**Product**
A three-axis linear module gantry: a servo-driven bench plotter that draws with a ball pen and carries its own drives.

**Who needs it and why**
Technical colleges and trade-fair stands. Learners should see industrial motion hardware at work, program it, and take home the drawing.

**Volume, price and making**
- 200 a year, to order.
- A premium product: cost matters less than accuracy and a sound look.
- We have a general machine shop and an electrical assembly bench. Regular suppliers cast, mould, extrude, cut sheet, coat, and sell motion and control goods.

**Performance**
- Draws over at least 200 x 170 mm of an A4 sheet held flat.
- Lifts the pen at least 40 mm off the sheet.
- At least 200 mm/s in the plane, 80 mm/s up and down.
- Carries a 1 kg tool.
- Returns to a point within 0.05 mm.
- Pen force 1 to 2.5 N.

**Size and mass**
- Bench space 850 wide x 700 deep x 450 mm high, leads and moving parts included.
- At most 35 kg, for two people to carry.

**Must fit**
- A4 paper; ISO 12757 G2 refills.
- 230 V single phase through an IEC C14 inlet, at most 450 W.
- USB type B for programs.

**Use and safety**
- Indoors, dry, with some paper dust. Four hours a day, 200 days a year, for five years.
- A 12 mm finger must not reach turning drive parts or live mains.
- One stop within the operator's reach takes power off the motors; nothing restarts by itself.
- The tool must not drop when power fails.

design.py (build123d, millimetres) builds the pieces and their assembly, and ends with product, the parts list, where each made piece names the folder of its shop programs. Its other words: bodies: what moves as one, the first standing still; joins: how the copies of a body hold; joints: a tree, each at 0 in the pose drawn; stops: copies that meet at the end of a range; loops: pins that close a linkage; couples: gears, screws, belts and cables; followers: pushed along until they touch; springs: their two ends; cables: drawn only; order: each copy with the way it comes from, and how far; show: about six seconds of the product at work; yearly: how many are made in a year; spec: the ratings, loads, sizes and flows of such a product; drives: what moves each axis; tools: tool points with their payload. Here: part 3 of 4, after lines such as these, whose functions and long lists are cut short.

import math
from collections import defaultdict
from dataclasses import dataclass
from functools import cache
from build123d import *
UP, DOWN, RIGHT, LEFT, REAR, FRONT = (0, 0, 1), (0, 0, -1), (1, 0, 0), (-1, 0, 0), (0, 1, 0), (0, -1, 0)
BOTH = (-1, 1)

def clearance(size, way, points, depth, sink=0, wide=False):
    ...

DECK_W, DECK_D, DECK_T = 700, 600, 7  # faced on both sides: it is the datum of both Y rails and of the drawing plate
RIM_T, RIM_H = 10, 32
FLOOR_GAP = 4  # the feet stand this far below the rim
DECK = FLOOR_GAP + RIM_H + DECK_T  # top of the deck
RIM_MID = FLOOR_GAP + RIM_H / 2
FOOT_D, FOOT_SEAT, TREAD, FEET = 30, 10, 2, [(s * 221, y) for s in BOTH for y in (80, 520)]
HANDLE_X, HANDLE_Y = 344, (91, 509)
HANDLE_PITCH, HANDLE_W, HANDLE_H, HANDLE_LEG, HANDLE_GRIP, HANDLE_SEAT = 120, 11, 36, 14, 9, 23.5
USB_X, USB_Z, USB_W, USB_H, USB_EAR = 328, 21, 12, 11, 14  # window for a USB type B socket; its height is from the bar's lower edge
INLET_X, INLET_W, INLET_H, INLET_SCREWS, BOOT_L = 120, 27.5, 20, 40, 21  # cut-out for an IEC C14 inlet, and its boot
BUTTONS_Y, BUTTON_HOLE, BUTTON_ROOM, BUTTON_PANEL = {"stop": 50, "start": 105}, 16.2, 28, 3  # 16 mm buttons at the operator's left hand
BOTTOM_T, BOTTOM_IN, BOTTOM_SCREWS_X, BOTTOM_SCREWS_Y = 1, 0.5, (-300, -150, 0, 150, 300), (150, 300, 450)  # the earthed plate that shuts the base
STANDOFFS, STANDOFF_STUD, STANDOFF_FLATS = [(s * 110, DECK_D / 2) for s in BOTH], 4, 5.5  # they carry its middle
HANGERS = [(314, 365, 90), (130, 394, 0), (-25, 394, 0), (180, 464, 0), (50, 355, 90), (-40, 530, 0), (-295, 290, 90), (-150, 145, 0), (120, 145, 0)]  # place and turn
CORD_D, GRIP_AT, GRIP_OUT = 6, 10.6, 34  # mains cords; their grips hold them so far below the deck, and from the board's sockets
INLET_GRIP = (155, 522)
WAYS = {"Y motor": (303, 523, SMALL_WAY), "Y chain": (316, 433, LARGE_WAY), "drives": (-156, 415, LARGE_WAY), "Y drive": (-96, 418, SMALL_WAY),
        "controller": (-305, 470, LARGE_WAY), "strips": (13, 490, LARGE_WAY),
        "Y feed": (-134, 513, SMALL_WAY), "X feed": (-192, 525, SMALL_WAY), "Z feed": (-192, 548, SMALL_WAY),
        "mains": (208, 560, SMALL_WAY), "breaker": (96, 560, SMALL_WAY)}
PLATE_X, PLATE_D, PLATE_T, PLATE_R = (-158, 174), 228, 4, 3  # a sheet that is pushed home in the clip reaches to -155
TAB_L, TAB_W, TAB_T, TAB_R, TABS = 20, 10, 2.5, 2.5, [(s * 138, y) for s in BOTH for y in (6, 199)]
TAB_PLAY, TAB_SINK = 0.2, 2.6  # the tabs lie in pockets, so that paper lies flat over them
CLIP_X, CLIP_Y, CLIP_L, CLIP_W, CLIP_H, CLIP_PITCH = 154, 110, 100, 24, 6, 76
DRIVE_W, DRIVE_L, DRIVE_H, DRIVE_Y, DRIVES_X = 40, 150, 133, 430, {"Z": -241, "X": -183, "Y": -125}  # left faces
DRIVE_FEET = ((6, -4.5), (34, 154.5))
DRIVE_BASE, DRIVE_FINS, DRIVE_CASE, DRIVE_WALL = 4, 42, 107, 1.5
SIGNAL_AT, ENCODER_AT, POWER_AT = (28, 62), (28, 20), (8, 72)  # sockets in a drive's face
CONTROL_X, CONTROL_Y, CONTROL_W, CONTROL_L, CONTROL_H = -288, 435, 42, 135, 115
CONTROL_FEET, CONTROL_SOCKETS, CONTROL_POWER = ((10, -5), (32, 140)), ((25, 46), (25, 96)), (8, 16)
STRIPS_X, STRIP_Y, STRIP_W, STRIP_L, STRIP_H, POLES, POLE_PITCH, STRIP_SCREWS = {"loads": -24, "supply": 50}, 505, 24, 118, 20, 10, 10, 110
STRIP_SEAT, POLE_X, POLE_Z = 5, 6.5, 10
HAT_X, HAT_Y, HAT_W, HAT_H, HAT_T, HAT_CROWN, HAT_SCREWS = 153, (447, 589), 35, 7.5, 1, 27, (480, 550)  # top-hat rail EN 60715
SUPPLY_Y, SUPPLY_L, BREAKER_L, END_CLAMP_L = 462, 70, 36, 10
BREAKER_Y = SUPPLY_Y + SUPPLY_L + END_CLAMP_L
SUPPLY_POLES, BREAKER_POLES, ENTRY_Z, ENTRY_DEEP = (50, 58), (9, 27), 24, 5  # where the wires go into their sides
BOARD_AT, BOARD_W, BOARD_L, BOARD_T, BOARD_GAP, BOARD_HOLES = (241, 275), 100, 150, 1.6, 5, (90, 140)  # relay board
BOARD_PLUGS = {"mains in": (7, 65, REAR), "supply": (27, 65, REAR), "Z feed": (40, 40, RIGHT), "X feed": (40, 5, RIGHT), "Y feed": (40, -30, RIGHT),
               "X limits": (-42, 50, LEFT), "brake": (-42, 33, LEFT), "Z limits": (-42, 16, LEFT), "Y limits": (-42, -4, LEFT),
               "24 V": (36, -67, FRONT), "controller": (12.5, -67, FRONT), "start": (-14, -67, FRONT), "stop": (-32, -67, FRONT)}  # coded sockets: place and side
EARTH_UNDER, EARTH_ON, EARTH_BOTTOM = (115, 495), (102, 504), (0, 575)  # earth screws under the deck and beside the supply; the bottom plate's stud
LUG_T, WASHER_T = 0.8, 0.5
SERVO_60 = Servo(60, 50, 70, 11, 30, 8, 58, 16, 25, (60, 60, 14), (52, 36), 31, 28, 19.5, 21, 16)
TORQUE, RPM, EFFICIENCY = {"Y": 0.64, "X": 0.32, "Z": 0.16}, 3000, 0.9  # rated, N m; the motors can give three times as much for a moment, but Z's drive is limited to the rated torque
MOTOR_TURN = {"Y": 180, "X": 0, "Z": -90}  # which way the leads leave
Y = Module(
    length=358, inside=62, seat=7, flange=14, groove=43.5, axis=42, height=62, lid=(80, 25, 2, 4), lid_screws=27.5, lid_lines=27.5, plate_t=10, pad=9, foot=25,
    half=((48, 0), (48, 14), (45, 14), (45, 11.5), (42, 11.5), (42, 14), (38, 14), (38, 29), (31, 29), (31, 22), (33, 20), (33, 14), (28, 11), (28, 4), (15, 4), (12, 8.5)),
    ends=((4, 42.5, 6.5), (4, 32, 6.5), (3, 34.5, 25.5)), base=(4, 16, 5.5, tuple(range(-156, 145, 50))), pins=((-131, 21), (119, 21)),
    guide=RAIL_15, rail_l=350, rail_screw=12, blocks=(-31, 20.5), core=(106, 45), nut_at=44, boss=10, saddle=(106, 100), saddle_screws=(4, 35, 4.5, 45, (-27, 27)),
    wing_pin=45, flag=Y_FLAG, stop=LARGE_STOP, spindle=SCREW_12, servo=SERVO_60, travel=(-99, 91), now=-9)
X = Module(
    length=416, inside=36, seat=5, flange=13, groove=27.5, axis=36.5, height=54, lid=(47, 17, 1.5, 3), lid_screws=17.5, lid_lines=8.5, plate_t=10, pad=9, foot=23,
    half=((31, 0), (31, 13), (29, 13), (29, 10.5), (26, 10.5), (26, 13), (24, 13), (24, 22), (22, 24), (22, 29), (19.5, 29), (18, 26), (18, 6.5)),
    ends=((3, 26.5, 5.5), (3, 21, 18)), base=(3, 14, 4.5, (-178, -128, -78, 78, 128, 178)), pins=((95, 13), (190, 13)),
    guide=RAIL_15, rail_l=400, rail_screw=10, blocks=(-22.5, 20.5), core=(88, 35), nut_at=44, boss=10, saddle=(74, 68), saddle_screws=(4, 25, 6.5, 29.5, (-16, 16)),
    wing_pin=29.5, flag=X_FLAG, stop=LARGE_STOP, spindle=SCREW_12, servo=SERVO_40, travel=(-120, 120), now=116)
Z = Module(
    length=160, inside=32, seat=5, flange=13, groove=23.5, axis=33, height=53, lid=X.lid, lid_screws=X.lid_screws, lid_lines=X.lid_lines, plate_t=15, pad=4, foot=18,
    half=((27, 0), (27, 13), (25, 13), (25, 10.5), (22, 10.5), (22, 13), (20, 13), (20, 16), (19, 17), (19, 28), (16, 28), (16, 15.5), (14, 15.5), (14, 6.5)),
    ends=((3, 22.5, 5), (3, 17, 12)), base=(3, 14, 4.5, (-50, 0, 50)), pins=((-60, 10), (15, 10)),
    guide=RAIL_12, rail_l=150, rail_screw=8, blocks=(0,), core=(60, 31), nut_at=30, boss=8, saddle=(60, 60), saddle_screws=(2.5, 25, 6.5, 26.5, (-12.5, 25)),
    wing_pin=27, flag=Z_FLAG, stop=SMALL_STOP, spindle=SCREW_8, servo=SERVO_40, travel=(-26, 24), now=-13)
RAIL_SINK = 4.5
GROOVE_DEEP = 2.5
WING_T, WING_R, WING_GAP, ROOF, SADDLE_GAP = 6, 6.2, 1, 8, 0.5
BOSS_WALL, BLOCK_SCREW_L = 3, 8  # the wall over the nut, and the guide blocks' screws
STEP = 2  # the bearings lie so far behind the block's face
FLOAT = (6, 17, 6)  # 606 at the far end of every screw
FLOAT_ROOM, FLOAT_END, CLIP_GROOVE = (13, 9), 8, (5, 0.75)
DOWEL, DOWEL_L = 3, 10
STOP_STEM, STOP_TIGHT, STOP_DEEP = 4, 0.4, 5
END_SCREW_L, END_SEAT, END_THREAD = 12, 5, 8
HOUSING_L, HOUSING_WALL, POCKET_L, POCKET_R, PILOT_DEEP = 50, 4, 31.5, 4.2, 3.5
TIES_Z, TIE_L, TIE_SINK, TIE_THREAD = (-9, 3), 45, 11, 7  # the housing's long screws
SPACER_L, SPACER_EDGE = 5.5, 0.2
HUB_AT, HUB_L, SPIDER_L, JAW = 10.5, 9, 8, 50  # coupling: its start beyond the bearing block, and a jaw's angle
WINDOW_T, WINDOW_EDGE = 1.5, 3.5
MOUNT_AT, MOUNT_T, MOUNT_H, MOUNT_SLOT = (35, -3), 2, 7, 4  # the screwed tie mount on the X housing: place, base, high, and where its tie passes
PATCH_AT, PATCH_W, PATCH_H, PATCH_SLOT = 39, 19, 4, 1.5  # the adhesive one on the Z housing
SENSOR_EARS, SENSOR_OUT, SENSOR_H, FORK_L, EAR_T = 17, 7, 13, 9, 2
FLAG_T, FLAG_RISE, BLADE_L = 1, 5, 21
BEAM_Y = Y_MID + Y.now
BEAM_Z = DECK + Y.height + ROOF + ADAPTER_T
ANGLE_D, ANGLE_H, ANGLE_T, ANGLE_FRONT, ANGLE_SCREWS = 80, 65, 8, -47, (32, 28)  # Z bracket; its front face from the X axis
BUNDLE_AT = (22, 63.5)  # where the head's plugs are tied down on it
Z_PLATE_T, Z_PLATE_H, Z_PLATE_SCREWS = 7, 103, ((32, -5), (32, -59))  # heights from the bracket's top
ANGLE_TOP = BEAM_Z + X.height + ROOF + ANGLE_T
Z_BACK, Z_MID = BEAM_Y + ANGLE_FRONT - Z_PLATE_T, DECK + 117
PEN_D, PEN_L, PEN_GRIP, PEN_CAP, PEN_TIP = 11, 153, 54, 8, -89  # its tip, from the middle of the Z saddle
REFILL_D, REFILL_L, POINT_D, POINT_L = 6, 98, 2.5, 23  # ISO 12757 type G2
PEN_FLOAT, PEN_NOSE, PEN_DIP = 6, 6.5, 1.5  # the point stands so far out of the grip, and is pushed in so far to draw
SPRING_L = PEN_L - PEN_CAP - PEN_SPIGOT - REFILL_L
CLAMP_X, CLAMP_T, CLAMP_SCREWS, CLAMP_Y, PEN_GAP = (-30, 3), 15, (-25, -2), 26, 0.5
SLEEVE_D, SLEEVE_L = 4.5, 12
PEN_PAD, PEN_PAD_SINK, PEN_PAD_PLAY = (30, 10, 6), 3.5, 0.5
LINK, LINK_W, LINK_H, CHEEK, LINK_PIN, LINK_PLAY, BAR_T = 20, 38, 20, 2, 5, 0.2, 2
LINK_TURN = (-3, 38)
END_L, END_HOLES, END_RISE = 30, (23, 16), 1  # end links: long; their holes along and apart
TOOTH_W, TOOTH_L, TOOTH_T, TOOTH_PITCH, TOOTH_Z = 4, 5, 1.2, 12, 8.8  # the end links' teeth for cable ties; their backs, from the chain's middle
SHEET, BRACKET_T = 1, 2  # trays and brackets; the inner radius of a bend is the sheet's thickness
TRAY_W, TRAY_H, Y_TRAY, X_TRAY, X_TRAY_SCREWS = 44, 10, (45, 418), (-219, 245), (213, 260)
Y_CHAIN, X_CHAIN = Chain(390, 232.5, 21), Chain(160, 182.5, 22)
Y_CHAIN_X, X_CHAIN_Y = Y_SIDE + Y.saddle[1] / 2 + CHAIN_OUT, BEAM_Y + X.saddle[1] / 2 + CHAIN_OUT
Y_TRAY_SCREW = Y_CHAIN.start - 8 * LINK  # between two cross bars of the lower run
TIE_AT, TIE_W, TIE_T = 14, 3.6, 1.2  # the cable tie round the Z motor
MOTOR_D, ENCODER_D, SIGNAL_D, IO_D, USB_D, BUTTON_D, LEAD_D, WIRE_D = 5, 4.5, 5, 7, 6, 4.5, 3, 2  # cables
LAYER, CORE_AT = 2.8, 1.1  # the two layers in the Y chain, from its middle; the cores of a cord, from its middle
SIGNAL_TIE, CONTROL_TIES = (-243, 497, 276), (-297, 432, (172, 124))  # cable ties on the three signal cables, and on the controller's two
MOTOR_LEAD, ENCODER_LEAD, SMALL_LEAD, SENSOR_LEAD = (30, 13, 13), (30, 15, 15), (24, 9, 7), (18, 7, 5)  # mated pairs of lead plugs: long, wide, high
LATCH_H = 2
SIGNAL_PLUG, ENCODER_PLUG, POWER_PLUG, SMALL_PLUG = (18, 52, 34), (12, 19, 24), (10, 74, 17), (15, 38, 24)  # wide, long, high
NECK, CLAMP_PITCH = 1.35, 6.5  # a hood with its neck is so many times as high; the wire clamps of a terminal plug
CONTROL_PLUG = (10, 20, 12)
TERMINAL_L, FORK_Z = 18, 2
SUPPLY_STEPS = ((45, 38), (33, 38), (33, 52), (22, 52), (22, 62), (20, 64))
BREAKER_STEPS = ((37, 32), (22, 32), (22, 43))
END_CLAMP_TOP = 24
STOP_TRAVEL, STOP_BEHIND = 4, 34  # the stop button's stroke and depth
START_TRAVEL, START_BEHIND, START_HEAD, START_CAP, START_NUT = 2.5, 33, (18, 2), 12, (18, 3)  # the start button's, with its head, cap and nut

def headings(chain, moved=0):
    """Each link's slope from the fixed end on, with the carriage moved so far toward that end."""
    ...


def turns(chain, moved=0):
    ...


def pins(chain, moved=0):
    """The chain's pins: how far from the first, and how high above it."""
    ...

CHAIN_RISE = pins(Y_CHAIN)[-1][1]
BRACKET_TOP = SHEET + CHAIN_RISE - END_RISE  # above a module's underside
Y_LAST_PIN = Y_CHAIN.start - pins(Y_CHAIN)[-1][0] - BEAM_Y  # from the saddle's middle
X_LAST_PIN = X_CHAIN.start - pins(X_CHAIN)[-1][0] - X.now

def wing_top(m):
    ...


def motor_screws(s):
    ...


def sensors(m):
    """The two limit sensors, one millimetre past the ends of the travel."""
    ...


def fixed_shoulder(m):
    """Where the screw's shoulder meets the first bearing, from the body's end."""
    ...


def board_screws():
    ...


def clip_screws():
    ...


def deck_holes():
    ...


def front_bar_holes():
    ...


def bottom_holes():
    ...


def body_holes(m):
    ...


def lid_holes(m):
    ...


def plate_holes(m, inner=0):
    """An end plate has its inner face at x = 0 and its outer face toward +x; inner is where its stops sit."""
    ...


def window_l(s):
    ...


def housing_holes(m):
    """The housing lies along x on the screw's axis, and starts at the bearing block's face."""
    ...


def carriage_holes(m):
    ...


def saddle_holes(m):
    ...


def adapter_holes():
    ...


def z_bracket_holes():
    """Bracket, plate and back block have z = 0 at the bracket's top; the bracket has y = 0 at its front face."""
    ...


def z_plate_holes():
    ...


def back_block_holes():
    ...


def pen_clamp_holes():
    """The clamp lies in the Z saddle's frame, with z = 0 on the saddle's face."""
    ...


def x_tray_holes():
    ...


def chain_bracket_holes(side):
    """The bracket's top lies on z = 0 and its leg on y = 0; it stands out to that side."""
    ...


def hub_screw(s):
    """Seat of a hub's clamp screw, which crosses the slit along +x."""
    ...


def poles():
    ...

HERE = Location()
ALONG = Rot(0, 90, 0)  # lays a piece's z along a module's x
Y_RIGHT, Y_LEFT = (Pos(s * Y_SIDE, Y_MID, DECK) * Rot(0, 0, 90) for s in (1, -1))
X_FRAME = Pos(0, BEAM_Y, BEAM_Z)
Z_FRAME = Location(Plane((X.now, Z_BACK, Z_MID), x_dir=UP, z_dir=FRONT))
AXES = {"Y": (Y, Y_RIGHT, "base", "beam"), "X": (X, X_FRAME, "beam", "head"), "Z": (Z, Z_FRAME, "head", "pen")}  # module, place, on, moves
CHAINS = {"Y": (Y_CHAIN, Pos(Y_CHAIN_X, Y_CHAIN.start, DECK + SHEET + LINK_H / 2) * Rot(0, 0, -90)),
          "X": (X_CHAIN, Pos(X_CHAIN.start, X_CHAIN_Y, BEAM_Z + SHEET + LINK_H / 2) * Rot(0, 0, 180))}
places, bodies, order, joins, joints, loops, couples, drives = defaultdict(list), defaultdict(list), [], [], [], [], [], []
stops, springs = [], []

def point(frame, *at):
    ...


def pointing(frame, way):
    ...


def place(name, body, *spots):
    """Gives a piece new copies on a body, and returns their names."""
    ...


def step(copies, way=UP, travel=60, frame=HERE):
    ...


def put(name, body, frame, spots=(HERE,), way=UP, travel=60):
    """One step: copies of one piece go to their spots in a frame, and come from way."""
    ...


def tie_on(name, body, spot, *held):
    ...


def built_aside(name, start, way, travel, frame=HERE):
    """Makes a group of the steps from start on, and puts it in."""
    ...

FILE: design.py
def join(kind, copies, *others):
    joins.extend([a, b, kind] for a in copies for b in others)


def seats(holes, above=0):
    """Where heads bear: in the counterbores, or on a piece so thick that lies on the holes."""
    way = Vector(holes.way)
    return [Location(Plane(Vector(p) + way * (holes.sink - above), z_dir=-way)) for p in holes.points]


def screw_in(kind, d, length, body, frame, holes, above=0, travel=0):
    # Screws in the modules and on the beam go in with medium thread locker, except those that bear on acrylic
    return put(f"{kind} screw M{d}x{length}", body, frame, seats(holes, above), [-v for v in holes.way], travel or length + holes.sink + 2)


def dowel_in(body, frame, holes):
    """Dowels stand half their length out of their holes."""
    # The piece that goes on them takes one in a reamed hole and the other in a slot
    return put("Dowel", body, frame, seats(holes, -DOWEL_L / 2), [-v for v in holes.way], DOWEL_L)


def on_axis(m, x):
    return Pos(x, 0, m.axis) * ALONG


def fit_base():
    deck = Pos(0, 0, DECK - DECK_T)
    front, rear = (Pos(0, y, FLOOR_GAP) for y in (RIM_T / 2, DECK_D - RIM_T / 2))
    put("Deck", "base", deck)
    put("Front bar", "base", front, way=DOWN)
    put("Rear bar", "base", rear, way=DOWN)
    for name, s in (("Button bar", -1), ("Side bar", 1)):
        put(name, "base", Pos(s * (DECK_W - RIM_T) / 2, DECK_D / 2, FLOOR_GAP) * Rot(0, 0, 90), way=DOWN)
    screw_in("Cap", 4, 12, "base", deck, deck_holes()["rim"])
    for at in FEET:
        foot, tread = step(place("Foot", "base", Pos(*at)) + place("Foot tread", "base", Pos(*at)), DOWN)
        join("glue", [tread], foot)
    screw_in("Cap", 5, 16, "base", HERE, clearance(5, UP, [(*at, 0) for at in FEET], 0, FLOOR_GAP + RIM_H - FOOT_SEAT))
    join("snap", [put(f"Cable bush {d}", "base", Pos(x, y, DECK))[0] for x, y, d in WAYS.values()], "Deck-1")

    put("USB socket", "base", Location(Plane((USB_X, RIM_T, FLOOR_GAP + USB_Z), x_dir=RIGHT, z_dir=REAR)), travel=15)
    screw_in("Cap", 3, 8, "base", front, front_bar_holes()["socket"], 3)
    inlet = Location(Plane((INLET_X, DECK_D, RIM_MID), x_dir=LEFT, z_dir=REAR))
    socket_in = put("Mains inlet", "base", inlet)
    join("press", put("Inlet boot", "base", inlet, way=DOWN, travel=20), *socket_in)
    screw_in("Sunk", 3, 10, "base", HERE, clearance(3, FRONT, [(INLET_X + s * INLET_SCREWS / 2, DECK_D, RIM_MID) for s in BOTH], 0), 3)
    for name, part, travel, nut_at in (("Stop", "head", STOP_TRAVEL, 0), ("Start", "cap", START_TRAVEL, -BUTTON_PANEL - START_NUT[1])):
        joint = name.lower()
        frame = Location(Plane((-DECK_W / 2, BUTTONS_Y[joint], RIM_MID), x_dir=FRONT, z_dir=LEFT))
        button = step(place(f"{name} button", "base", frame) + place(f"{name} button {part}", f"{joint} button", frame), LEFT)
        put(f"{name} button nut", "base", frame, [Pos(0, 0, nut_at)], DOWN, 35)
        joints.append({"name": joint, "type": "slide", "on": "base", "moves": f"{joint} button", "at": point(frame, 0, 0, 0), "axis": RIGHT, "range": [0, travel], "holds_by": button})

    under = DECK - DECK_T
    put("Board spacer", "base", HERE, [Pos(x, y, under - BOARD_GAP) for x, y in board_screws()], DOWN)
    put("Relay board", "base", BOARD_FRAME)
    screw_in("Cap", 3, 12, "base", HERE, clearance(3, UP, [(x, y, under - BOARD_GAP) for x, y in board_screws()], 0), BOARD_T)
    join("glue", put("Cable clip", "base", HERE, [Pos(x, y, under) * Rot(0, 0, turn) for x, y, turn in HANGERS], DOWN), "Deck-1")
    grips = [(*at_board(name, GRIP_OUT)[:2], 90 * (way == RIGHT)) for name, (_, _, way) in BOARD_PLUGS.items() if way in (RIGHT, REAR)] + [(*INLET_GRIP, 90)]
    join("glue", put("Cord grip", "base", HERE, [Pos(x, y, under) * Rot(0, 0, turn) for x, y, turn in grips], DOWN), "Deck-1")
    put("Standoff", "base", HERE, [Pos(*at, under) for at in STANDOFFS], DOWN, 10)
    for frame in EARTH_FRAMES[:2]:
        put("Lock washer", "base", frame)
        put("Earth lug", "base", frame)
        screw_in("Button", 4, 8, "base", frame, clearance(4, DOWN, [(0, 0, LUG_T)], 0))


def fit_bottom():
    """The base is shut last, once it is wired."""
    frame, start = Pos(0, 0, FLOOR_GAP - BOTTOM_T), len(order)
    plate = put("Bottom plate", "base", frame)
    join("press", put("Earth stud", "base", frame, [Pos(*EARTH_BOTTOM)], DOWN, 12), *plate)
    put("Lock washer", "base", EARTH_FRAMES[2])
    put("Earth lug", "base", EARTH_FRAMES[2])
    put("Earth nut", "base", EARTH_FRAMES[2], [Pos(0, 0, LUG_T)])
    built_aside("bottom", start, DOWN, 40)
    screw_in("Button", 3, 6, "base", frame, bottom_holes()["screws"])


def at_board(name, out=0):
    """A socket of the relay board, or so far out from it."""
    x, y, way = BOARD_PLUGS[name]
    return tuple(point(BOARD_FRAME, x + out * way[0], y + out * way[1], GRIP_AT - BOARD_GAP))


def fit_pins(m, frame, on, carrier):
    join("press", put("Dowel", on, frame, [Pos(x, y, -DOWEL_L / 2) for x, y in m.pins], UP, DOWEL_L), carrier)


def fit_guide(axis, frame, on, moves, sensed=True):
    """Body, rail, guide blocks, sensors and carriage."""
    m = AXES[axis][0]
    holes = body_holes(m)
    put(f"{axis} body", on, frame)
    screw_in("Cap", *m.base[:2], on, frame, holes["base"])
    put(f"{axis} rail", on, frame, [Pos(0, 0, m.seat)])
    screw_in("Cap", 3, m.rail_screw, on, frame, holes["rail"], m.guide.high - RAIL_SINK, 30)
    for x in m.blocks:
        put(f"Guide block {m.guide.width}", moves, frame, [Pos(m.now + x, 0, m.seat)], RIGHT, m.length / 2 - m.now - x + m.guide.block_l)
    if sensed:
        put("Limit sensor", on, frame, [Pos(x, -m.groove, m.flange) for x in sensors(m)])
        screw_in("Cap", 2.5, 10, on, frame, holes["sensors"], GROOVE_DEEP + EAR_T)
    put(f"{axis} carriage", moves, frame, [Pos(m.now, 0, 0)])
    screw_in("Cap", 3, BLOCK_SCREW_L, moves, frame * Pos(m.now, 0, 0), carriage_holes(m)["blocks"])


def screw_plate(m, frame, on):
    """The screws of an end plate or a bearing block."""
    for size in sorted({e[0] for e in m.ends}):
        screw_in("Cap", size, END_SCREW_L, on, frame, plate_holes(m)["end", size])


def fit_stops(m, frame, on, plate, inner=0):
    spots = [frame * seat for seat in seats(plate_holes(m, inner)["stop"])]
    order.append({"put": place(m.stop.name, on, *spots), "path": [pointing(frame, (-STOP_DEEP - 1, 0, 0)), pointing(frame, (0, 0, m.height))]})
    join("press", order[-1]["put"], *plate)


def fit_bearing(name, m, frame, x, on, spins, way):
    spot = frame * on_axis(m, x)
    return step(place(f"{name} inner ring", spins, spot) + place(f"{name} outer ring", on, spot), way, 50, frame)

def fit_drive(axis):
    """Ball screw, bearings, coupling and motor of a driven module."""
    m, frame, on, moves = AXES[axis]
    s, servo, spins = m.spindle, m.servo, f"{axis} screw"
    end = m.length / 2
    shoulder, face = end + fixed_shoulder(m), end + m.plate_t
    screw, nut = step(place(f"{axis} ball screw", spins, frame * on_axis(m, shoulder)) + place(f"Ball nut {s.d}", moves, frame * on_axis(m, m.now + m.nut_at)), RIGHT, m.length + 20, frame)
    screw_in("Cap", *s.bolts[:2], moves, frame * Pos(m.now, 0, 0), carriage_holes(m)["nut"], s.flange_t)

    # Each plate is tightened only once its bearings are in and the carriage has been run up to it: the nut then centres it, and the screw lies parallel to the rail.
    near, far, start = frame * Pos(end, 0, 0), frame * Pos(-end, 0, 0) * Rot(0, 0, 180), len(order)
    plate = put(f"{axis} bearing block", on, near)
    fit_stops(m, near, on, plate, -m.pad)
    built_aside(plate[0], start, RIGHT, 60, frame)
    for i in (0, 1):
        fit_bearing(f"Bearing 70{s.journal}", m, frame, shoulder + i * s.bearing[1], on, spins, RIGHT)
    screw_plate(m, near, on)
    put(f"Shim {s.bearing[0]}", on, frame, [on_axis(m, face - STEP)], RIGHT)
    housing, holes = frame * Pos(face, 0, m.axis), housing_holes(m)
    put(f"{axis} housing", on, housing, way=RIGHT)
    screw_in("Cap", 3, TIE_L, on, housing, holes["ties"])
    put(f"Spacer {s.journal}", spins, frame, [on_axis(m, face - STEP)], RIGHT)
    put(f"Lock nut M{s.journal}", spins, frame, [on_axis(m, face - STEP + SPACER_L)], RIGHT)

    join("press", fit_bearing("Bearing 606", m, frame, -end - FLOAT[2], on, spins, LEFT)[:1], screw)
    put("Clip", spins, frame, [on_axis(m, -end - FLOAT[2] - CLIP_GROOVE[1])], UP, 20)
    plate = put(f"{axis} end plate", on, far, way=RIGHT)
    screw_plate(m, far, on)
    fit_stops(m, far, on, plate)

    hubs = [frame * on_axis(m, face + HUB_AT), frame * on_axis(m, face + HUB_AT + 2 * HUB_L + SPIDER_L) * Rot(180, 0, 0)]
    coupling = step(place(f"{axis} screw hub", spins, hubs[0]) + place(f"{axis} spider", spins, hubs[0] * Pos(0, 0, HUB_L)) + place(f"{axis} motor hub", spins, hubs[1]), RIGHT, 60, frame)
    motor = frame * on_axis(m, face + HOUSING_L)
    turned = motor * Rot(0, 0, MOTOR_TURN[axis])
    parts = ["motor case", "stator", "encoder", *{"Y": ["motor plugs"], "X": [], "Z": ["brake"]}[axis]]
    case, *_, rotor = step([place(f"{axis} {part}", on, turned)[0] for part in parts] + place(f"{axis} rotor", spins, turned), RIGHT, 60, frame)
    for a, b in motor_screws(servo):  # each screw is laid into its corner channel from the side
        way_out = [pointing(motor, (0, 0, servo.screw_l + 1)), pointing(motor, (math.copysign(10, a), math.copysign(10, b), 0))]
        order.append({"put": place(f"Cap screw M4x{servo.screw_l}", on, motor * Pos(a, b, servo.flange_t)), "path": way_out})
    for hub in hubs:
        screw_in("Cap", 2.5, 8, spins, hub, clearance(2.5, RIGHT, [hub_screw(servo)], 0), travel=30)
    join("clamp", coupling[:1], screw)
    join("clamp", coupling[2:], rotor)
    put("Large window" if servo is SERVO_60 else "Small window", on, housing, [Pos(window_l(servo) / 2, 0, servo.neck[1] / 2)])
    screw_in("Button", 2.5, 6, on, housing, holes["window"], WINDOW_T)
    if "mount" in holes:
        put("Tie mount", on, housing, [Location(Plane(holes["mount"].points[0], x_dir=RIGHT, z_dir=FRONT))], FRONT, 15)
        screw_in("Button", 3, 6, on, housing, holes["mount"], MOUNT_T)

    name, along = axis.lower(), pointing(frame, RIGHT)
    joints.append({"name": name, "type": "slide", "on": on, "moves": moves, "at": point(frame, m.now, 0, m.seat + m.guide.high), "axis": along, "range": [t - m.now for t in m.travel]})
    joints.append({"name": f"{name} screw", "type": "hinge", "on": on, "moves": spins, "at": point(frame, shoulder, 0, m.axis), "axis": along})
    couples.append({"follows": f"{name} screw", "drive": name, "ratio": -360 / s.lead, "between": [screw, nut], "unit": True})
    thrust = round(2 * math.pi * 1000 * TORQUE[axis] * EFFICIENCY / s.lead, -1)
    drives.append({"joint": name, "by": [case, rotor], "rated": thrust, "peak": 3 * thrust, "speed": RPM * s.lead / 60, "brake": axis == "Z"})


def fit_cover(axis, frame, on, moves, sensed=True):
    """Lid, saddle and sensor flag."""
    m = AXES[axis][0]
    lid, slider = frame * Pos(0, 0, m.height), frame * Pos(m.now, 0, 0)
    put(f"{axis} lid", on, lid)
    screw_in("Button", 3, 6, on, lid, lid_holes(m)["ends"])
    join("press", dowel_in(moves, slider, carriage_holes(m)["dowels"]), f"{axis} carriage-{len(places[f'{axis} carriage'])}")
    put(f"{axis} saddle", moves, slider)
    screw_in("Cap", *m.saddle_screws[:2], moves, slider, saddle_holes(m)["carriage"])
    if sensed:
        put(f"{axis} flag", moves, slider, [Pos(m.flag.at, -m.saddle[1] / 2, wing_top(m) + FLAG_RISE) * Rot(90, 0, 0)], UP, 30)
        screw_in("Button", 2.5, 6, moves, slider, saddle_holes(m)["flag"], FLAG_T)


def fit_y_modules():
    """Both rails stand on dowels whose holes are reamed in one set-up. The left module has no stops: one that took the thrust would rack the beam."""
    for frame in (Y_RIGHT, Y_LEFT):
        fit_pins(Y, frame, "base", "Deck-1")
    fit_guide("Y", Y_RIGHT, "base", "beam")
    fit_drive("Y")
    fit_cover("Y", Y_RIGHT, "base", "beam")
    fit_guide("Y", Y_LEFT, "base", "beam", sensed=False)
    for turn in (0, 180):
        end = Y_LEFT * Rot(0, 0, turn) * Pos(Y.length / 2, 0, 0)
        put("Y end plate", "base", end, way=RIGHT)
        screw_plate(Y, end, "base")
    fit_cover("Y", Y_LEFT, "base", "beam", sensed=False)
    for i, (frame, turn) in enumerate(((Y_RIGHT, -90), (Y_LEFT, 90))):
        join("press", dowel_in("beam", frame * Pos(Y.now, 0, 0), saddle_holes(Y)["dowels"]), f"Y saddle-{i + 1}")
        adapter = frame * Pos(Y.now, 0, Y.height + ROOF) * Rot(0, 0, turn)
        put("Beam adapter", "beam", adapter)
        screw_in("Cap", 4, 12, "beam", adapter, adapter_holes()["saddle"])


def fit_upper_modules():
    # The beam is dowelled at its right end only. Its left end takes up the gauge in its screws' holes, and is tightened last.
    fit_pins(X, X_FRAME, "beam", "Beam adapter-1")
    fit_guide("X", X_FRAME, "beam", "head")
    fit_drive("X")
    fit_cover("X", X_FRAME, "beam", "head")
    plate = Pos(X.now, Z_BACK, ANGLE_TOP)
    bracket = plate * Pos(0, Z_PLATE_T, 0)
    join("press", dowel_in("head", X_FRAME * Pos(X.now, 0, 0), saddle_holes(X)["dowels"]), "X saddle-1")
    start = len(order)
    put("Z bracket", "head", bracket)
    join("press", dowel_in("head", bracket, z_bracket_holes()["plate dowels"]), "Z bracket-1")
    put("Z plate", "head", plate, way=FRONT)
    screw_in("Cap", 4, 10, "head", plate, z_plate_holes()["bracket"])
    put("Back block", "head", plate)
    fit_pins(Z, Z_FRAME, "head", "Z plate-1")
    fit_guide("Z", Z_FRAME, "head", "pen")
    screw_in("Cap", 4, 40, "head", plate, back_block_holes()["bracket"])  # only now: the Z body has drawn the block into line with the plate
    fit_drive("Z")
    fit_cover("Z", Z_FRAME, "head", "pen")
    built_aside("Z axis", start, UP, 150)
    screw_in("Cap", 4, 12, "head", bracket, z_bracket_holes()["saddle"])
    put("Tie mount", "head", BUNDLE_FRAME)
    screw_in("Button", 3, 6, "head", bracket, z_bracket_holes()["mount"], MOUNT_T)
    join("glue", put("Tie patch", "head", PATCH_FRAME), "Z housing-1")


def still_links(axis):
    """How many links lie on the tray at every place of the carriage."""
    m = AXES[axis][0]
    return headings(CHAINS[axis][0], m.travel[1] - m.now).count(0)


def link_frames(axis):
    """Each link's body and place, from the fixed end on."""
    chain, frame = CHAINS[axis]
    return [(AXES[axis][2] if i < still_links(axis) else f"{axis} link {i + 1}", frame * Pos(x, 0, z) * Rot(0, -a, 0))
            for i, ((x, z), a) in enumerate(zip(pins(chain), headings(chain)))]


def last_link(axis):
    chain, frame = CHAINS[axis]
    return frame * Pos(pins(chain)[-1][0], 0, CHAIN_RISE) * Rot(0, 180, 0)


def fit_chain(axis, side, last_pin):
    m, module, on, moves = AXES[axis]
    chain, frame = CHAINS[axis]
    bracket = module * Pos(m.now + last_pin, side * m.saddle[1] / 2, BRACKET_TOP)
    put(f"{axis} chain bracket", moves, bracket, way=(0, side, 0), travel=20)
    screw_in("Button", 3, 6, moves, bracket, chain_bracket_holes(side)["saddle"])
    put("First link", on, frame, travel=20)
    floor = clearance(3, DOWN, [(-END_HOLES[0], s * END_HOLES[1] / 2, BAR_T - LINK_H / 2) for s in BOTH], 0)
    screw_in("Button", 3, 10, on, frame, floor)
    if axis == "X":
        put("Nut M3", on, frame, [seat * Rot(180, 0, 0) for seat in seats(floor, -BAR_T - SHEET)], DOWN, 8)
    put("Last link", moves, last_link(axis), way=RIGHT)
    screw_in("Button", 3, 10, moves, bracket, chain_bracket_holes(side)["chain"], BAR_T)
    put("Nut M3", moves, bracket, [seat * Rot(180, 0, 0) for seat in seats(chain_bracket_holes(side)["chain"], -BRACKET_T)], DOWN, 8)
    before, about = on, pointing(frame, FRONT)
    for (body, spot), turn in zip(link_frames(axis), turns(chain)):
        order.append({"put": place("Chain link", body, spot), "in_place": "opened"})  # the chain comes made up, and is laid in whole
        if body != on:
            joints.append({"name": body, "type": "hinge", "on": before, "moves": body, "at": point(spot, 0, 0, 0), "axis": about,
                           "range": [round(limit - turn, 2) for limit in (LINK_TURN[0] * (before != on), LINK_TURN[1])], "limp": True})
        before = body
    loops.append({"between": [before, moves], "at": point(last_link(axis), 0, 0, 0), "axis": about})


def fit_chains():
    y_tray, x_tray = Pos(Y_CHAIN_X, 0, DECK) * Rot(0, 0, 90), Pos(0, X_CHAIN_Y, BEAM_Z)
    put("Y tray", "base", y_tray, way=FRONT)
    screw_in("Button", 3, 8, "base", y_tray, clearance(3, DOWN, [(Y_TRAY_SCREW, 0, SHEET)], 0))
    fit_chain("Y", -1, Y_LAST_PIN)
    put("X tray", "beam", x_tray, way=REAR)
    screw_in("Button", 3, 8, "beam", x_tray, x_tray_holes()["adapters"])
    fit_chain("X", 1, X_LAST_PIN)


def drive_frame(axis):
    return Pos(DRIVES_X[axis], DRIVE_Y, DECK)


def fit_units():
    for axis in DRIVES_X:
        frame = drive_frame(axis)
        parts = step([place(f"Drive {part}", "base", frame)[0] for part in ("heat sink", "case", "face", "display", "boards")])
        screw_in("Cap", 4, 10, "base", frame, clearance(4, DOWN, [(x, y, DRIVE_BASE) for x, y in DRIVE_FEET], 0))
        for name, at in (("Signal plug", SIGNAL_AT), ("Encoder plug", ENCODER_AT), ("Power plug", POWER_AT)):
            join("press", put(name, "base", frame, [Pos(*at, DRIVE_H)]), parts[2])
    step(place("Controller", "base", CONTROL_FRAME) + place("Controller board", "base", CONTROL_FRAME))
    screw_in("Cap", 4, 10, "base", CONTROL_FRAME, clearance(4, DOWN, [(x, y, DRIVE_BASE) for x, y in CONTROL_FEET], 0))
    join("press", put("Controller plug", "base", CONTROL_FRAME, [Pos(*at, CONTROL_H) for at in CONTROL_SOCKETS]), "Controller-1")
    join("press", put("Supply plug", "base", CONTROL_FRAME, [Pos(*CONTROL_POWER, CONTROL_H)]), "Controller-1")

    for x in STRIPS_X.values():
        frame = Pos(x, STRIP_Y, DECK)
        strip = put("Terminal strip", "base", frame)
        screw_in("Cap", 3, 12, "base", frame, clearance(3, DOWN, [(0, s * STRIP_SCREWS / 2, STRIP_SEAT) for s in BOTH], 0), travel=30)
        join("press", put("Strip cover", "base", frame), *strip)
    rail = Pos(HAT_X, 0, DECK)
    put("Top-hat rail", "base", rail)
    screw_in("Button", 4, 8, "base", rail, clearance(4, DOWN, [(0, y, HAT_T) for y in HAT_SCREWS], 0))
    for name, y in (("End clamp", SUPPLY_Y - END_CLAMP_L), ("Power supply", SUPPLY_Y), ("End clamp", SUPPLY_Y + SUPPLY_L), ("Breaker", BREAKER_Y), ("End clamp", BREAKER_Y + BREAKER_L)):
        put(name, "base", rail, [Pos(0, y, 0)], REAR, HAT_Y[1] - y + 5)  # supply and breaker also clip on and off from above
        if name == "End clamp":
            screw_in("Cap", 4, 25, "base", rail, clearance(4, DOWN, [(0, y + END_CLAMP_L / 2, HAT_T + 25)], 0))


def fit_work():
    """Drawing plate, pen and handles."""
    top = Pos(0, 0, DECK + PLATE_T)
    put("Drawing plate", "base", Pos(0, 0, DECK), way=FRONT, travel=PLATE_D + 10)
    put("Plate tab", "base", top, [Pos(*at, -TAB_SINK) for at in TABS], travel=10)
    screw_in("Sunk", 3, 10, "base", top, clearance(3, DOWN, [(*at, TAB_T - TAB_SINK) for at in TABS], 0))
    put("Paper clip", "base", top, [Pos(CLIP_X, CLIP_Y)], travel=10)
    screw_in("Button", 3, 10, "base", top, clearance(3, DOWN, [(*at, 2) for at in clip_screws()], 0), travel=20)

    join("glue", put("Pen pad", "pen", SADDLE_FACE, [Pos(sum(CLAMP_X) / 2, 0, -PEN_PAD_SINK)]), "Z saddle-1")
    start = len(order)
    grip, barrel = step(place("Pen grip", "pen", PEN_FRAME) + place("Pen barrel", "pen", PEN_FRAME))
    refill, = put("Pen refill", "refill", PEN_FRAME, travel=PEN_L)
    spring, = put("Pen spring", "pen", PEN_FRAME, [Pos(0, 0, REFILL_L)])
    button, = put("Pen button", "pen", PEN_FRAME)
    built_aside("sprung pen", start, FRONT, 60)
    join("press", [grip, button], barrel)
    joints.append({"name": "refill", "type": "slide", "on": "pen", "moves": "refill", "at": point(PEN_FRAME, 0, 0, POINT_L), "axis": UP, "range": [0, PEN_FLOAT]})
    stops.extend({"joint": "refill", "at": at, "between": [refill, other]} for at, other in ((0, grip), (PEN_FLOAT, button)))
    springs.append({"copy": spring, "from": ["refill", point(PEN_FRAME, 0, 0, REFILL_L)], "to": ["pen", point(PEN_FRAME, 0, 0, REFILL_L + SPRING_L)]})
    put("Pen clamp", "pen", SADDLE_FACE)
    join("clamp", [barrel], "Pen pad-1")
    put("Clamp sleeve", "pen", SADDLE_FACE, seats(pen_clamp_holes()["saddle"], -SLEEVE_L), travel=20)
    screw_in("Cap", 3, 18, "pen", SADDLE_FACE, pen_clamp_holes()["saddle"])
    for spot in [Pos(s * HANDLE_X, y, DECK) for s in BOTH for y in HANDLE_Y]:
        put("Handle", "base", spot)
        screw_in("Cap", 5, 30, "base", spot, clearance(5, DOWN, [(0, s * HANDLE_PITCH / 2, HANDLE_H) for s in BOTH], 0, HANDLE_H - HANDLE_SEAT))


BOARD_FRAME = Pos(*BOARD_AT, DECK - DECK_T - BOARD_GAP) * Rot(0, 180, 0)  # its parts hang downward
EARTH_FRAMES = (Pos(*EARTH_UNDER, DECK - DECK_T - WASHER_T) * Rot(0, 180, 90), Pos(*EARTH_ON, DECK + WASHER_T) * Rot(0, 0, -90), Pos(*EARTH_BOTTOM, FLOOR_GAP + WASHER_T))
CONTROL_FRAME = Pos(CONTROL_X, CONTROL_Y, DECK)
SADDLE_FACE = Z_FRAME * Pos(Z.now, 0, Z.height + ROOF)
PEN_FRAME = SADDLE_FACE * Pos(PEN_TIP, 0, PEN_GAP + PEN_D / 2) * ALONG
BUNDLE_FRAME = Pos(X.now + BUNDLE_AT[0], BEAM_Y + ANGLE_FRONT + BUNDLE_AT[1], ANGLE_TOP) * Rot(0, 0, 90)
Z_MOTOR = Pos(X.now, Z_BACK - Z.axis, Z_MID + Z.length / 2 + Z.plate_t + HOUSING_L)  # the middle of its flange
PATCH_FRAME = Z_MOTOR * Location(Plane((Z.servo.neck[0] / 2, 3, PATCH_AT - HOUSING_L), x_dir=REAR, z_dir=RIGHT))

for fit in (fit_base, fit_y_modules, fit_upper_modules, fit_chains, fit_units, fit_work):
    fit()

# ---------------------------------------------------------------- Cables
# Rails
#   230 V, 4 A at full load: inlet, 6 A breaker, relay board. The board feeds the supply, and each drive by a cord of its own (1.6 A; 6.5 A peak to a motor):
#     two cores for its control, and two for its power stage, which pass relays K1 and K2 (8 A) in series and a soft-start resistor.
#     All mains runs in sheathed cords, most of the way in the shut base. The open strips carry none.
#   24 V, 2.5 A: supply, both strips; from there the controller (0.35 A) and the relay board (relays 0.1 A, sensors 0.1 A, brake 0.3 A). Its 0 V is earthed on the supply strip.
#   Earth: inlet, lug under the deck, deck, lug on the deck, supply strip, a wire to the bottom plate and to each drive's earth bar, and by a core of each motor's cable to the motor and its module.
# Loads
#   Y motor and encoder: Y drive, by two cables under the deck; the encoder's parts at a round plug, so that it can be threaded.
#   X motor and encoder: X drive, by two cables under the deck and through the Y chain, with a plug each behind the motor.
#   Z motor and encoder: Z drive, by two cables through both chains, with a plug each, tied down on the Z bracket.
#   Z brake: relay K4, which the controller works, by a cable of its own through both chains, with a plug in the same bundle.
#   Six limit sensors: one cable with a plug for each axis to the relay board, and on to the controller's inputs by its I/O cable.
#   Stop button: one contact in each coil lead of K1 and K2; it takes the mains off the power stages and lets the brake close.
#   Start button: pulls K1 and K2 in, but only if both have dropped; they then hold themselves. Nothing starts when the stop is released or the mains returns.
#   Drives: pulse, direction and enable from the controller, by three signal cables. The controller takes its program by USB. There is no fan.
TIGHT = 3.4  # a tight bend's radius, in cable diameters
JACKET, EARTH_WIRE = "black rubber", "#b5c42c plastic"
LOW_LANE, HIGH_LANE, TOP_LANE = 11, 18, DECK - DECK_T - GRIP_AT  # heights at which cables run under the deck
LEAD_PLUGS = {"Motor lead plug": (MOTOR_LEAD, MOTOR_D), "Encoder lead plug": (ENCODER_LEAD, ENCODER_D), "Small lead plug": (SMALL_LEAD, LEAD_D),
              "Limit plug": (SMALL_LEAD, ENCODER_D), "Sensor plug": (SENSOR_LEAD, LEAD_D)}  # size, and the cable that it sits on
cables = []


def run(body, d, *corners, widest=14):
    """Points and directions along straight runs. Corners near the deck are bent tightly, the others as widely as the runs allow."""
    spots = [Vector(c) for c in corners]
    legs = [b - a for a, b in zip(spots, spots[1:])]
    angles = [0, *[math.radians(a.get_angle(b)) for a, b in zip(legs, legs[1:])], 0]
    halves = [math.tan(a / 2) for a in angles]
    out = [(spots[0], legs[0])]
    for i in range(1, len(legs)):
        before, after = legs[i - 1].normalized(), legs[i].normalized()
        if angles[i] < 0.001:
            out.append((spots[i], before))
            continue
        radius = min((TIGHT if spots[i].Z < DECK + 30 else widest) * d, *[legs[k].length / (halves[k] + halves[k + 1]) for k in (i - 1, i)])
        middle = spots[i] + (after - before).normalized() * radius * (1 / math.cos(angles[i] / 2) - 1)
        out += [(spots[i] - before * radius * halves[i], before), (middle, before + after), (spots[i] + after * radius * halves[i], after)]
    out.append((spots[-1], legs[-1]))
    out = [now for now, after in zip(out, out[1:]) if (after[0] - now[0]).length > 0.5] + out[-1:]
    return [[body, [round(v, 2) for v in at], [round(v, 3) for v in way.normalized()]] for at, way in out]


def cable(d, finish, *runs):
    cables.append({"d": d, "finish": finish, "through": [spot for part in runs for spot in part]})


def wire(d, finish, *corners, body="base"):
    cable(d, finish, run(body, d, *corners))


def in_chain(axis, side, high=0):
    return [[body, point(spot, LINK / 2, side, high), pointing(spot, RIGHT)] for body, spot in link_frames(axis)]


def in_way(name, dx, dy, *heights):
    x, y, _ = WAYS[name]
    return [(x + dx, y + dy, z) for z in heights]


def from_drive(axis, at, high, sway):
    """From a plug over the front of its drive and down toward the deck."""
    x, y, z = point(drive_frame(axis), *at, DRIVE_H + high)
    return [(x, y, z), (x, y, z + 19), (x + sway / 2, DRIVE_Y - 14, z + 19), (x + sway, DRIVE_Y - 18, DECK + 85)]


def from_power_plug(axis, sway):
    return from_drive(axis, (POWER_AT[0], POWER_AT[1] - 4.5 * CLAMP_PITCH), POWER_PLUG[2], sway)


def from_encoder_plug(axis, sway):
    return from_drive(axis, ENCODER_AT, NECK * ENCODER_PLUG[2], sway)


def to_board(name, y, dx=0):
    """Along the front of the relay board, and into one of the sockets there."""
    x, end, z = at_board(name)
    return [(x + dx, y, z), (x + dx, end, z)]


def into_y_chain(d, corners, side, high, low, front):
    """From under the deck up through the hole behind the Y chain, and along that chain."""
    x, y, z = Y_CHAIN_X + side, WAYS["Y chain"][1] + 4.5 + high, DECK + SHEET + LINK_H / 2 + high
    return run("base", d, *corners, (x, front, low), (x, y, low), (x, y, z), (x, Y_CHAIN.start + 10, z)) + in_chain("Y", side, high)


def board_to_y_chain(d, name, side):
    """The thin cables pass under the motors' cables, and lie on top of them in the chain."""
    _, y, z = at_board(name)
    return into_y_chain(d, [at_board(name), (Y_CHAIN_X + side, y, z)], side, LAYER, LOW_LANE, 382)


def out_of_y_chain(d, side, high, rear, *corners):
    x, z = Y_CHAIN_X + side, DECK + SHEET + LINK_H / 2 + CHAIN_RISE - high
    return run("beam", d, (x, BEAM_Y + Y_LAST_PIN + END_L + TOOTH_L, z), (x, rear, z), *corners)


def through_x_chain(d, side, high, rear, lane):
    """From the Y chain across the rear of the beam, and along the X chain."""
    y, z = X_CHAIN_Y - lane, BEAM_Z + SHEET + LINK_H / 2
    return out_of_y_chain(d, side, high, rear, (X_TRAY[1] + 5, y, z), (X_CHAIN.start + 10, y, z)) + in_chain("X", lane)


def through_plug(name, body, start, end, part=0.5, latch=UP, way=UP):
    """Puts a pair of plugs on the straight between two corners of a cable, and gives the cable's way through it."""
    line = Vector(end) - Vector(start)
    middle, half = Vector(start) + line * part, line.normalized() * LEAD_PLUGS[name][0][0] / 2
    put(name, body, HERE, [Location(Plane(middle, x_dir=line, z_dir=line.cross(Vector(latch).cross(line))))], way, 20)
    return [start, middle - half, middle + half, end]


def out_of_x_chain(d, lane, name, side, under, *corners):
    """Over the last link's teeth, in a half turn to its plug in the bundle on the Z bracket, and on from there."""
    teeth, y, z = X.now + X_LAST_PIN + END_L + TOOTH_L, X_CHAIN_Y - lane, BEAM_Z + SHEET + LINK_H / 2 + CHAIN_RISE
    size = LEAD_PLUGS[name][0]
    x, front, top = point(BUNDLE_FRAME, side * size[1] / 2, 0, MOUNT_H + size[2] / 2 + (under[2] + LATCH_H if under else 0))
    turn, back = teeth + (y - front) / 2 + 1, x - size[0] / 2 - (TIGHT + 1) * d
    plug = through_plug(name, "head", (turn, front, top), (back, front, top), (turn - x) / (turn - back))
    return run("head", d, (X.now + X_LAST_PIN, y, z), (teeth, y, z), (turn, y, z), *plug, *corners, widest=8)


def up_z_motor(d, y):
    """Over the mount on the housing, and under the tie round the motor."""
    patch, side = PATCH_FRAME.position, Z.servo.frame / 2 - 1
    x, y, low, high = patch.X + PATCH_H + d / 2, Z_MOTOR.position.Y + y, patch.Z, Z_MOTOR.position.Z + TIE_AT
    return [(x, y, low - 24), (x, y, low), (x, y, low + 9), (X.now + side + d / 2, y, high - 5), (X.now + side + d / 2, y, high + 1)]


def wire_motors():
    low, high, top = LOW_LANE, HIGH_LANE, DECK + 25
    wire(MOTOR_D, JACKET, *from_power_plug("Y", 24), *in_way("Y drive", -2.8, -1, top, high), (-40, 464, high), (240, 464, high), *in_way("Y motor", 2, -2.8, high, 54), (278, 492, 57), (278, 492, 74))
    wire(ENCODER_D, JACKET, *from_encoder_plug("Y", 12), *in_way("Y drive", 2.8, 0, top, low), (-40, 450, low), (240, 450, low), *in_way("Y motor", 1, 3, low, 57), (276, 518, 59), (276, 518, 78))
    put("Round plug", "base", Pos(60, 450, low), way=DOWN, travel=20)

    cable(MOTOR_D, JACKET, into_y_chain(MOTOR_D, [*from_power_plug("X", -14), *in_way("drives", 6, -2, top, high), (-100, 394, high)], 2.7, -LAYER, high, 394),
          out_of_y_chain(MOTOR_D, 2.7, -LAYER, 304, (272, 306, 150), *through_plug("Motor lead plug", "beam", (272, 272, 157), (352, 272, 157), 0.6), (352, 240, 172), (322, 236, 171)))
    cable(ENCODER_D, JACKET, into_y_chain(ENCODER_D, [*from_encoder_plug("X", -28), *in_way("drives", 2, -7, top, high), (-100, 388, high)], 8.1, -LAYER, high, 388),
          out_of_y_chain(ENCODER_D, 8.1, -LAYER, 304, (362, 312, 116), *through_plug("Encoder lead plug", "beam", (378, 282, 119), (355, 237, 157), way=RIGHT)))

    cable(MOTOR_D, JACKET, into_y_chain(MOTOR_D, [*from_power_plug("Z", 22), *in_way("drives", -5, -3, top, low), (-100, 400, low), (-50, 400, high)], -2.7, -LAYER, high, 400),
          through_x_chain(MOTOR_D, -2.7, -LAYER, 314, 2),
          out_of_x_chain(MOTOR_D, 2, "Motor lead plug", -1, None, (104, 198, 238), (150, 176, 240), *up_z_motor(MOTOR_D, 1), (137.5, 129, 352), (136, 143, 366)))
    cable(ENCODER_D, JACKET, into_y_chain(ENCODER_D, [*from_encoder_plug("Z", 14), *in_way("drives", -1, 3, top, low), (-100, 406, low), (-50, 406, high)], -8.1, -LAYER, high, 405),
          through_x_chain(ENCODER_D, -8.1, -LAYER, 310, 8), out_of_x_chain(ENCODER_D, 8, "Encoder lead plug", 1, None, (94, 200, 244), (106, 166, 300), (114, 168, 368), (116, 152, 383)))
    cable(LEAD_D, JACKET, board_to_y_chain(LEAD_D, "brake", 0), through_x_chain(LEAD_D, 0, LAYER, 310, -3),
          out_of_x_chain(LEAD_D, -3, "Small lead plug", 1, ENCODER_LEAD, (108, 198, 244), (148, 174, 246), *up_z_motor(LEAD_D, 5), (136.5, 133, 342), (135.5, 141, 352)))
    tie_on("Motor tie", "head", Z_MOTOR * Pos(0, 0, TIE_AT), "Z motor case-1")
    tie_on("Patch tie", "head", PATCH_FRAME * Rot(90, 0, 0), "Tie patch-1")
    tooth = Pos(-END_L - TOOTH_L / 2, 0, 0) * Rot(90, 90, 0)
    for i, (axis, (_, frame)) in enumerate(CHAINS.items()):  # the cables are tied to the teeth at both ends of each chain
        _, _, on, moves = AXES[axis]
        tie_on(f"{axis} chain tie", on, frame * tooth, f"First link-{i + 1}")
        tie_on(f"{axis} chain tie", moves, last_link(axis) * Rot(0, 180, 0) * tooth, f"Last link-{i + 1}")


def at_sensor(axis, which, end, out=0):
    """Where a lead leaves a sensor, or so far from there along the module."""
    m, frame = AXES[axis][:2]
    return tuple(point(frame, sensors(m)[which] + end * (FORK_L / 2 + out), -m.groove - SENSOR_OUT - 1, m.flange + 2.3))


def wire_sensors():
    for axis in "YZ":  # each sensor has its own lead, and the two are joined into one cable beside the second
        wire(LEAD_D, JACKET, at_sensor(axis, 0, 1), at_sensor(axis, 1, -1), body=AXES[axis][2])
    wire(LEAD_D, JACKET, *through_plug("Sensor plug", "beam", at_sensor("X", 0, 1), at_sensor("X", 1, -1), 0.65, REAR, FRONT), body="beam")
    wire(LEAD_D, JACKET, *through_plug("Sensor plug", "base", at_sensor("Y", 1, 1), at_sensor("Y", 1, 1, 115), 0.78), (296, 500, 50), *in_way("Y motor", -3.5, -1, 54, LOW_LANE),
         (331, 470, LOW_LANE), (331, 382, LOW_LANE), at_board("Y limits", 331 - at_board("Y limits")[0]), at_board("Y limits"))
    cable(ENCODER_D, JACKET, board_to_y_chain(ENCODER_D, "X limits", -5.5),
          out_of_y_chain(ENCODER_D, -5.5, LAYER, 296, (278, 296, 123), *through_plug("Limit plug", "beam", (282, 258, 128), (290, 200, 130), way=FRONT),
                         (252, 164, 129), (205, 166, 130), at_sensor("X", 1, 1, 18), at_sensor("X", 1, 1)))
    cable(LEAD_D, JACKET, board_to_y_chain(LEAD_D, "Z limits", 4), through_x_chain(LEAD_D, 4, LAYER, 316, -8),
          out_of_x_chain(LEAD_D, -8, "Small lead plug", -1, MOTOR_LEAD, (114, 196, 248), (140, 162, 290), (150, 138, 282), at_sensor("Z", 1, 1, 25), at_sensor("Z", 1, 1)))
    tie_on("Bundle tie", "head", BUNDLE_FRAME * Rot(90, 0, 0), "Tie mount-2", "Motor lead plug-2", "Encoder lead plug-2", "Small lead plug-1", "Small lead plug-2")

def wire_controller():
    front, rear = (point(CONTROL_FRAME, *at, CONTROL_H + NECK * SMALL_PLUG[2]) for at in CONTROL_SOCKETS)
    tie = Vector(SIGNAL_TIE)
    ends = {"Y": [(-322, 490, 242), (-306, 486, 208), (-266, 484, 222), (front[0], front[1] + 3, front[2])],
            "X": [(-264, 526, 242), (rear[0], rear[1] - 3, rear[2])],
            "Z": [(-260, 531, 246), (rear[0] + 3, rear[1], rear[2])]}
    for i, (axis, rise, reach) in enumerate((("Y", 26, 40), ("X", 34, 34), ("Z", 50, 14))):
        x, y, z = point(drive_frame(axis), *SIGNAL_AT, DRIVE_H + NECK * SIGNAL_PLUG[2])
        top = tie + Vector(0, (i - 1) * SIGNAL_D, 0)
        wire(SIGNAL_D, JACKET, (x, y, z), (x, y, z + rise), top + Vector(reach, 0, 0), top, top - Vector(17, 0, 0), *ends[axis])
    tie_on("Signal tie", "base", Location(Plane(tie, x_dir=REAR, z_dir=RIGHT)))

    x, y, heights = CONTROL_TIES
    io, usb = ([(x, y + dy, z) for z in (*heights, DECK + 55)] for dy in (-USB_D / 2, IO_D / 2))
    wire(IO_D, JACKET, front, (*front[:2], 224), (*io[0][:2], 222), *io, *in_way("controller", 3, -4, 58, LOW_LANE), (-292, 155, LOW_LANE), (-200, 155, HIGH_LANE), *to_board("controller", 155))
    wire(USB_D, JACKET, (rear[0] - 2, *rear[1:]), (rear[0] - 2, rear[1], 238), (-291, 470, 232), (*usb[0][:2], 196), *usb, *in_way("controller", -3, 3, 60, LOW_LANE), (-308, 127, LOW_LANE), (150, 127, LOW_LANE),
         (USB_X, 127, FLOOR_GAP + USB_Z), (USB_X, RIM_T + 22, FLOOR_GAP + USB_Z))  # the USB lead shares the rear plug at the controller with the X and Z signal cables
    for z in heights:
        tie_on("Controller tie", "base", Location(Plane((x, y, z), x_dir=REAR, z_dir=UP)))
    for name, behind, x, y in (("start", START_BEHIND - 7, -290, 145), ("stop", STOP_BEHIND - 6, -275, 137)):  # four cores each
        wire(BUTTON_D, JACKET, (behind - DECK_W / 2, BUTTONS_Y[name], RIM_MID), (x, BUTTONS_Y[name], RIM_MID), (x, y, TOP_LANE), *to_board(name, y))


def clamp(axis, number, rise=0):
    """A wire clamp of a drive's power plug, counted from its middle."""
    return Vector(point(drive_frame(axis), POWER_AT[0], POWER_AT[1] + number * CLAMP_PITCH, DRIVE_H + POWER_PLUG[2] + rise))


def entry(unit_y, steps, side, y, out=-ENTRY_DEEP):
    """A wire's end in the supply or the breaker, or so far out from that side."""
    return HAT_X + side * (steps[0][0] + out), unit_y + y, DECK + ENTRY_Z


def wire_mains():
    low, top, end, level = HIGH_LANE - 2, TOP_LANE, DECK + 6, DECK + ENTRY_Z
    (x, y, _), beside = WAYS["breaker"], CORD_D / 2 + 0.1
    inlet = INLET_X + CORD_D - 1.5
    wire(CORD_D, JACKET, (inlet, DECK_D - 24, RIM_MID), (inlet, DECK_D - 34, RIM_MID), (inlet, INLET_GRIP[1], top), (190, INLET_GRIP[1], top), *in_way("mains", 0, 0, low, end))
    for name, dx, lane, rest in (("mains in", beside, 432, [(x + beside, y, end)]), ("supply", -beside, 426, [(x - beside, y, level), (x - beside, y - 24, level)])):
        wire(CORD_D, JACKET, at_board(name), (at_board(name)[0], lane, top), (x + dx, lane, top), (x + dx, 490, top), (x + dx, y, low), *rest)
    for s, pole_y, supply_y in zip(BOTH, BREAKER_POLES, SUPPLY_POLES):  # live and neutral
        for side, (way, dx) in zip(BOTH, (("breaker", beside), ("mains", 0))):
            wire(WIRE_D, JACKET, *in_way(way, dx, s * CORE_AT, end, level), *[entry(BREAKER_Y, BREAKER_STEPS, side, pole_y, out) for out in (6, -ENTRY_DEEP)])
        core = x - beside + s * CORE_AT
        wire(WIRE_D, JACKET, (core, y - 24, level), (core, SUPPLY_Y + supply_y, level), entry(SUPPLY_Y, SUPPLY_STEPS, -1, supply_y))

    for axis, lane in (("Z", 60), ("X", 50), ("Y", 40)):  # one core to a clamp
        name = f"{axis} feed"
        x, y, _ = WAYS[name]
        middle = clamp(axis, 3.5, 25)
        span = middle - Vector(x, y, middle.Z)
        lean = span.normalized() * max(span.length - 16, 4)
        sheath, knee = middle - span + lean, middle - span - Vector(0, 0, 8 + lean.length / 2)
        wire(CORD_D, JACKET, at_board(name), (lane, at_board(name)[1], top), (lane, y, top), (x, y, low), knee, sheath)
        for number in range(2, 6):
            start = sheath + Vector(0, (number - 3.5) * CORE_AT, 0)
            bend = start + (sheath - knee).normalized() * 6
            wire(WIRE_D, JACKET, start, bend, clamp(axis, number, 30), clamp(axis, number))


def pole(strip, number, side, out=0):
    """The end of the fork under that screw, or so far out from it."""
    return STRIPS_X[strip] + side * (POLE_X + TERMINAL_L + out), STRIP_Y + poles()[number - 1], DECK + POLE_Z + FORK_Z


def down_from(strip, number, side, dx, dy, lane=TOP_LANE):
    """From a fork down through the hole between the strips."""
    x, y, z = pole(strip, number, side)
    return [(x, y, z), (WAYS["strips"][0] + dx, y, z), *in_way("strips", dx, dy, z + abs(y - WAYS["strips"][1]) / 10, lane)]


def wire_strips():
    """The supply strip has earth on poles 1 to 6. Its other poles, and all of the load strip, have 24 V on the odd ones and 0 V on the even."""
    forks = {("loads", -1): range(1, 11), ("loads", 1): range(1, 11), ("supply", -1): (1, 2, 3, 5, 6, 7, 8), ("supply", 1): range(1, 11)}
    for (strip, side), numbers in forks.items():
        spots = [Pos(STRIPS_X[strip] + side * POLE_X, STRIP_Y + poles()[n - 1], DECK + POLE_Z) * Rot(0, 0, 90 - 90 * side) for n in numbers]
        put("Fork terminal", "base", HERE, spots, (side, 0, 0), 9)
    for strip, side, numbers, jump in (("loads", -1, (1, 2, 5, 6, 7, 8), 2), ("loads", 1, (3, 4), 2), ("supply", 1, (1, 2, 3, 4, 6, 7, 8), 2), ("supply", -1, (3,), 3)):
        for n in numbers:  # bridges
            out = 7 + 3 * (n % 2)
            wire(WIRE_D, JACKET, pole(strip, n, side), pole(strip, n, side, out), pole(strip, n + jump, side, out), pole(strip, n + jump, side))

    over = DECK + END_CLAMP_TOP + 9  # the supply's output passes over the end clamp behind it
    for i, s in enumerate(BOTH):  # plus and 0 V
        x, y, z = entry(SUPPLY_Y, SUPPLY_STEPS, 1, SUPPLY_POLES[i], 8 - 1.5 * s)
        gap = BREAKER_Y - END_CLAMP_L / 2 - 1.5 * s
        wire(WIRE_D, JACKET, entry(SUPPLY_Y, SUPPLY_STEPS, 1, SUPPLY_POLES[i]), (x, y, z), (x, gap, over), (90, gap, over), pole("supply", 9 + i, 1, 7), pole("supply", 9 + i, 1))
        wire(WIRE_D, JACKET, pole("supply", 7 + i, -1), pole("supply", 7 + i, -1, 9 + 3 * i), (WAYS["strips"][0] + 2, WAYS["strips"][1] + 5 * s, DECK + 22), pole("loads", 1 + i, 1, 12 - 3 * i), pole("loads", 1 + i, 1))
        way = down_from("loads", 7 + i, 1, -5 + 3 * i, 0)
        wire(WIRE_D, JACKET, *way, (way[-1][0], 162 + 3 * i, TOP_LANE), *to_board("24 V", 162 + 3 * i, -2.5 * s))
        x, y, z = point(CONTROL_FRAME, CONTROL_POWER[0], CONTROL_POWER[1] + s * CLAMP_PITCH, CONTROL_H + CONTROL_PLUG[2])
        wire(WIRE_D, ("yellow plastic", JACKET)[i], *down_from("loads", 9 + i, 1, -5 + 3 * i, 5), (-100, 440 + 3 * i, TOP_LANE), *in_way("drives", 1.2 * s, 8.5, TOP_LANE, 64),
             (-200, 421, 114), (-240, 422, z + 4 * i), (x, y, z + 9), (x, y, z))


def wire_earth():
    def to_lug(frame, out):
        return [point(frame, x, 0, 2.2) for x in (18 + out, 18)]

    lane, floor = TOP_LANE + 3, FLOOR_GAP + 3
    wire(WIRE_D, EARTH_WIRE, (INLET_X, DECK_D - 24, RIM_MID + 2), (INLET_X, DECK_D - 45, RIM_MID + 2), *to_lug(EARTH_FRAMES[0], 12))
    wire(WIRE_D, "green plastic", pole("supply", 1, 1), pole("supply", 1, 1, 14), (EARTH_ON[0] + 2, 468, DECK + 13), *to_lug(EARTH_FRAMES[1], 6))
    wire(WIRE_D, EARTH_WIRE, *down_from("supply", 2, -1, 5, 2, floor), (110, 500, floor), *to_lug(EARTH_FRAMES[2], 60))  # with slack, so that the plate can be laid aside
    for axis, number, down, past, way in (("Y", 1, (4, -4), (-60, 470), ("Y drive", 0, 4.5)), ("X", 3, (1, 7), (-60, 449), ("drives", 7, 5)), ("Z", 5, (1, -7), (-60, 446), ("drives", -7, 5))):
        wire(WIRE_D, EARTH_WIRE, *down_from("supply", number, -1, *down, lane), (*past, lane), *in_way(*way, lane, 62), *[point(drive_frame(axis), 15, y, 85) for y in (-14, -4.5)])
        wire(WIRE_D, EARTH_WIRE, clamp(axis, -3), clamp(axis, -3, 30), *[point(drive_frame(axis), *at) for at in ((4, 8, DRIVE_H + 44), (10, -17, DRIVE_H), (15, -15, 95), (15, -4.5, 95))])


for lay in (wire_motors, wire_sensors, wire_controller, wire_mains, wire_strips, wire_earth, fit_bottom):
    lay()

STRIDE, STRIDE_S = LINK, 0.14
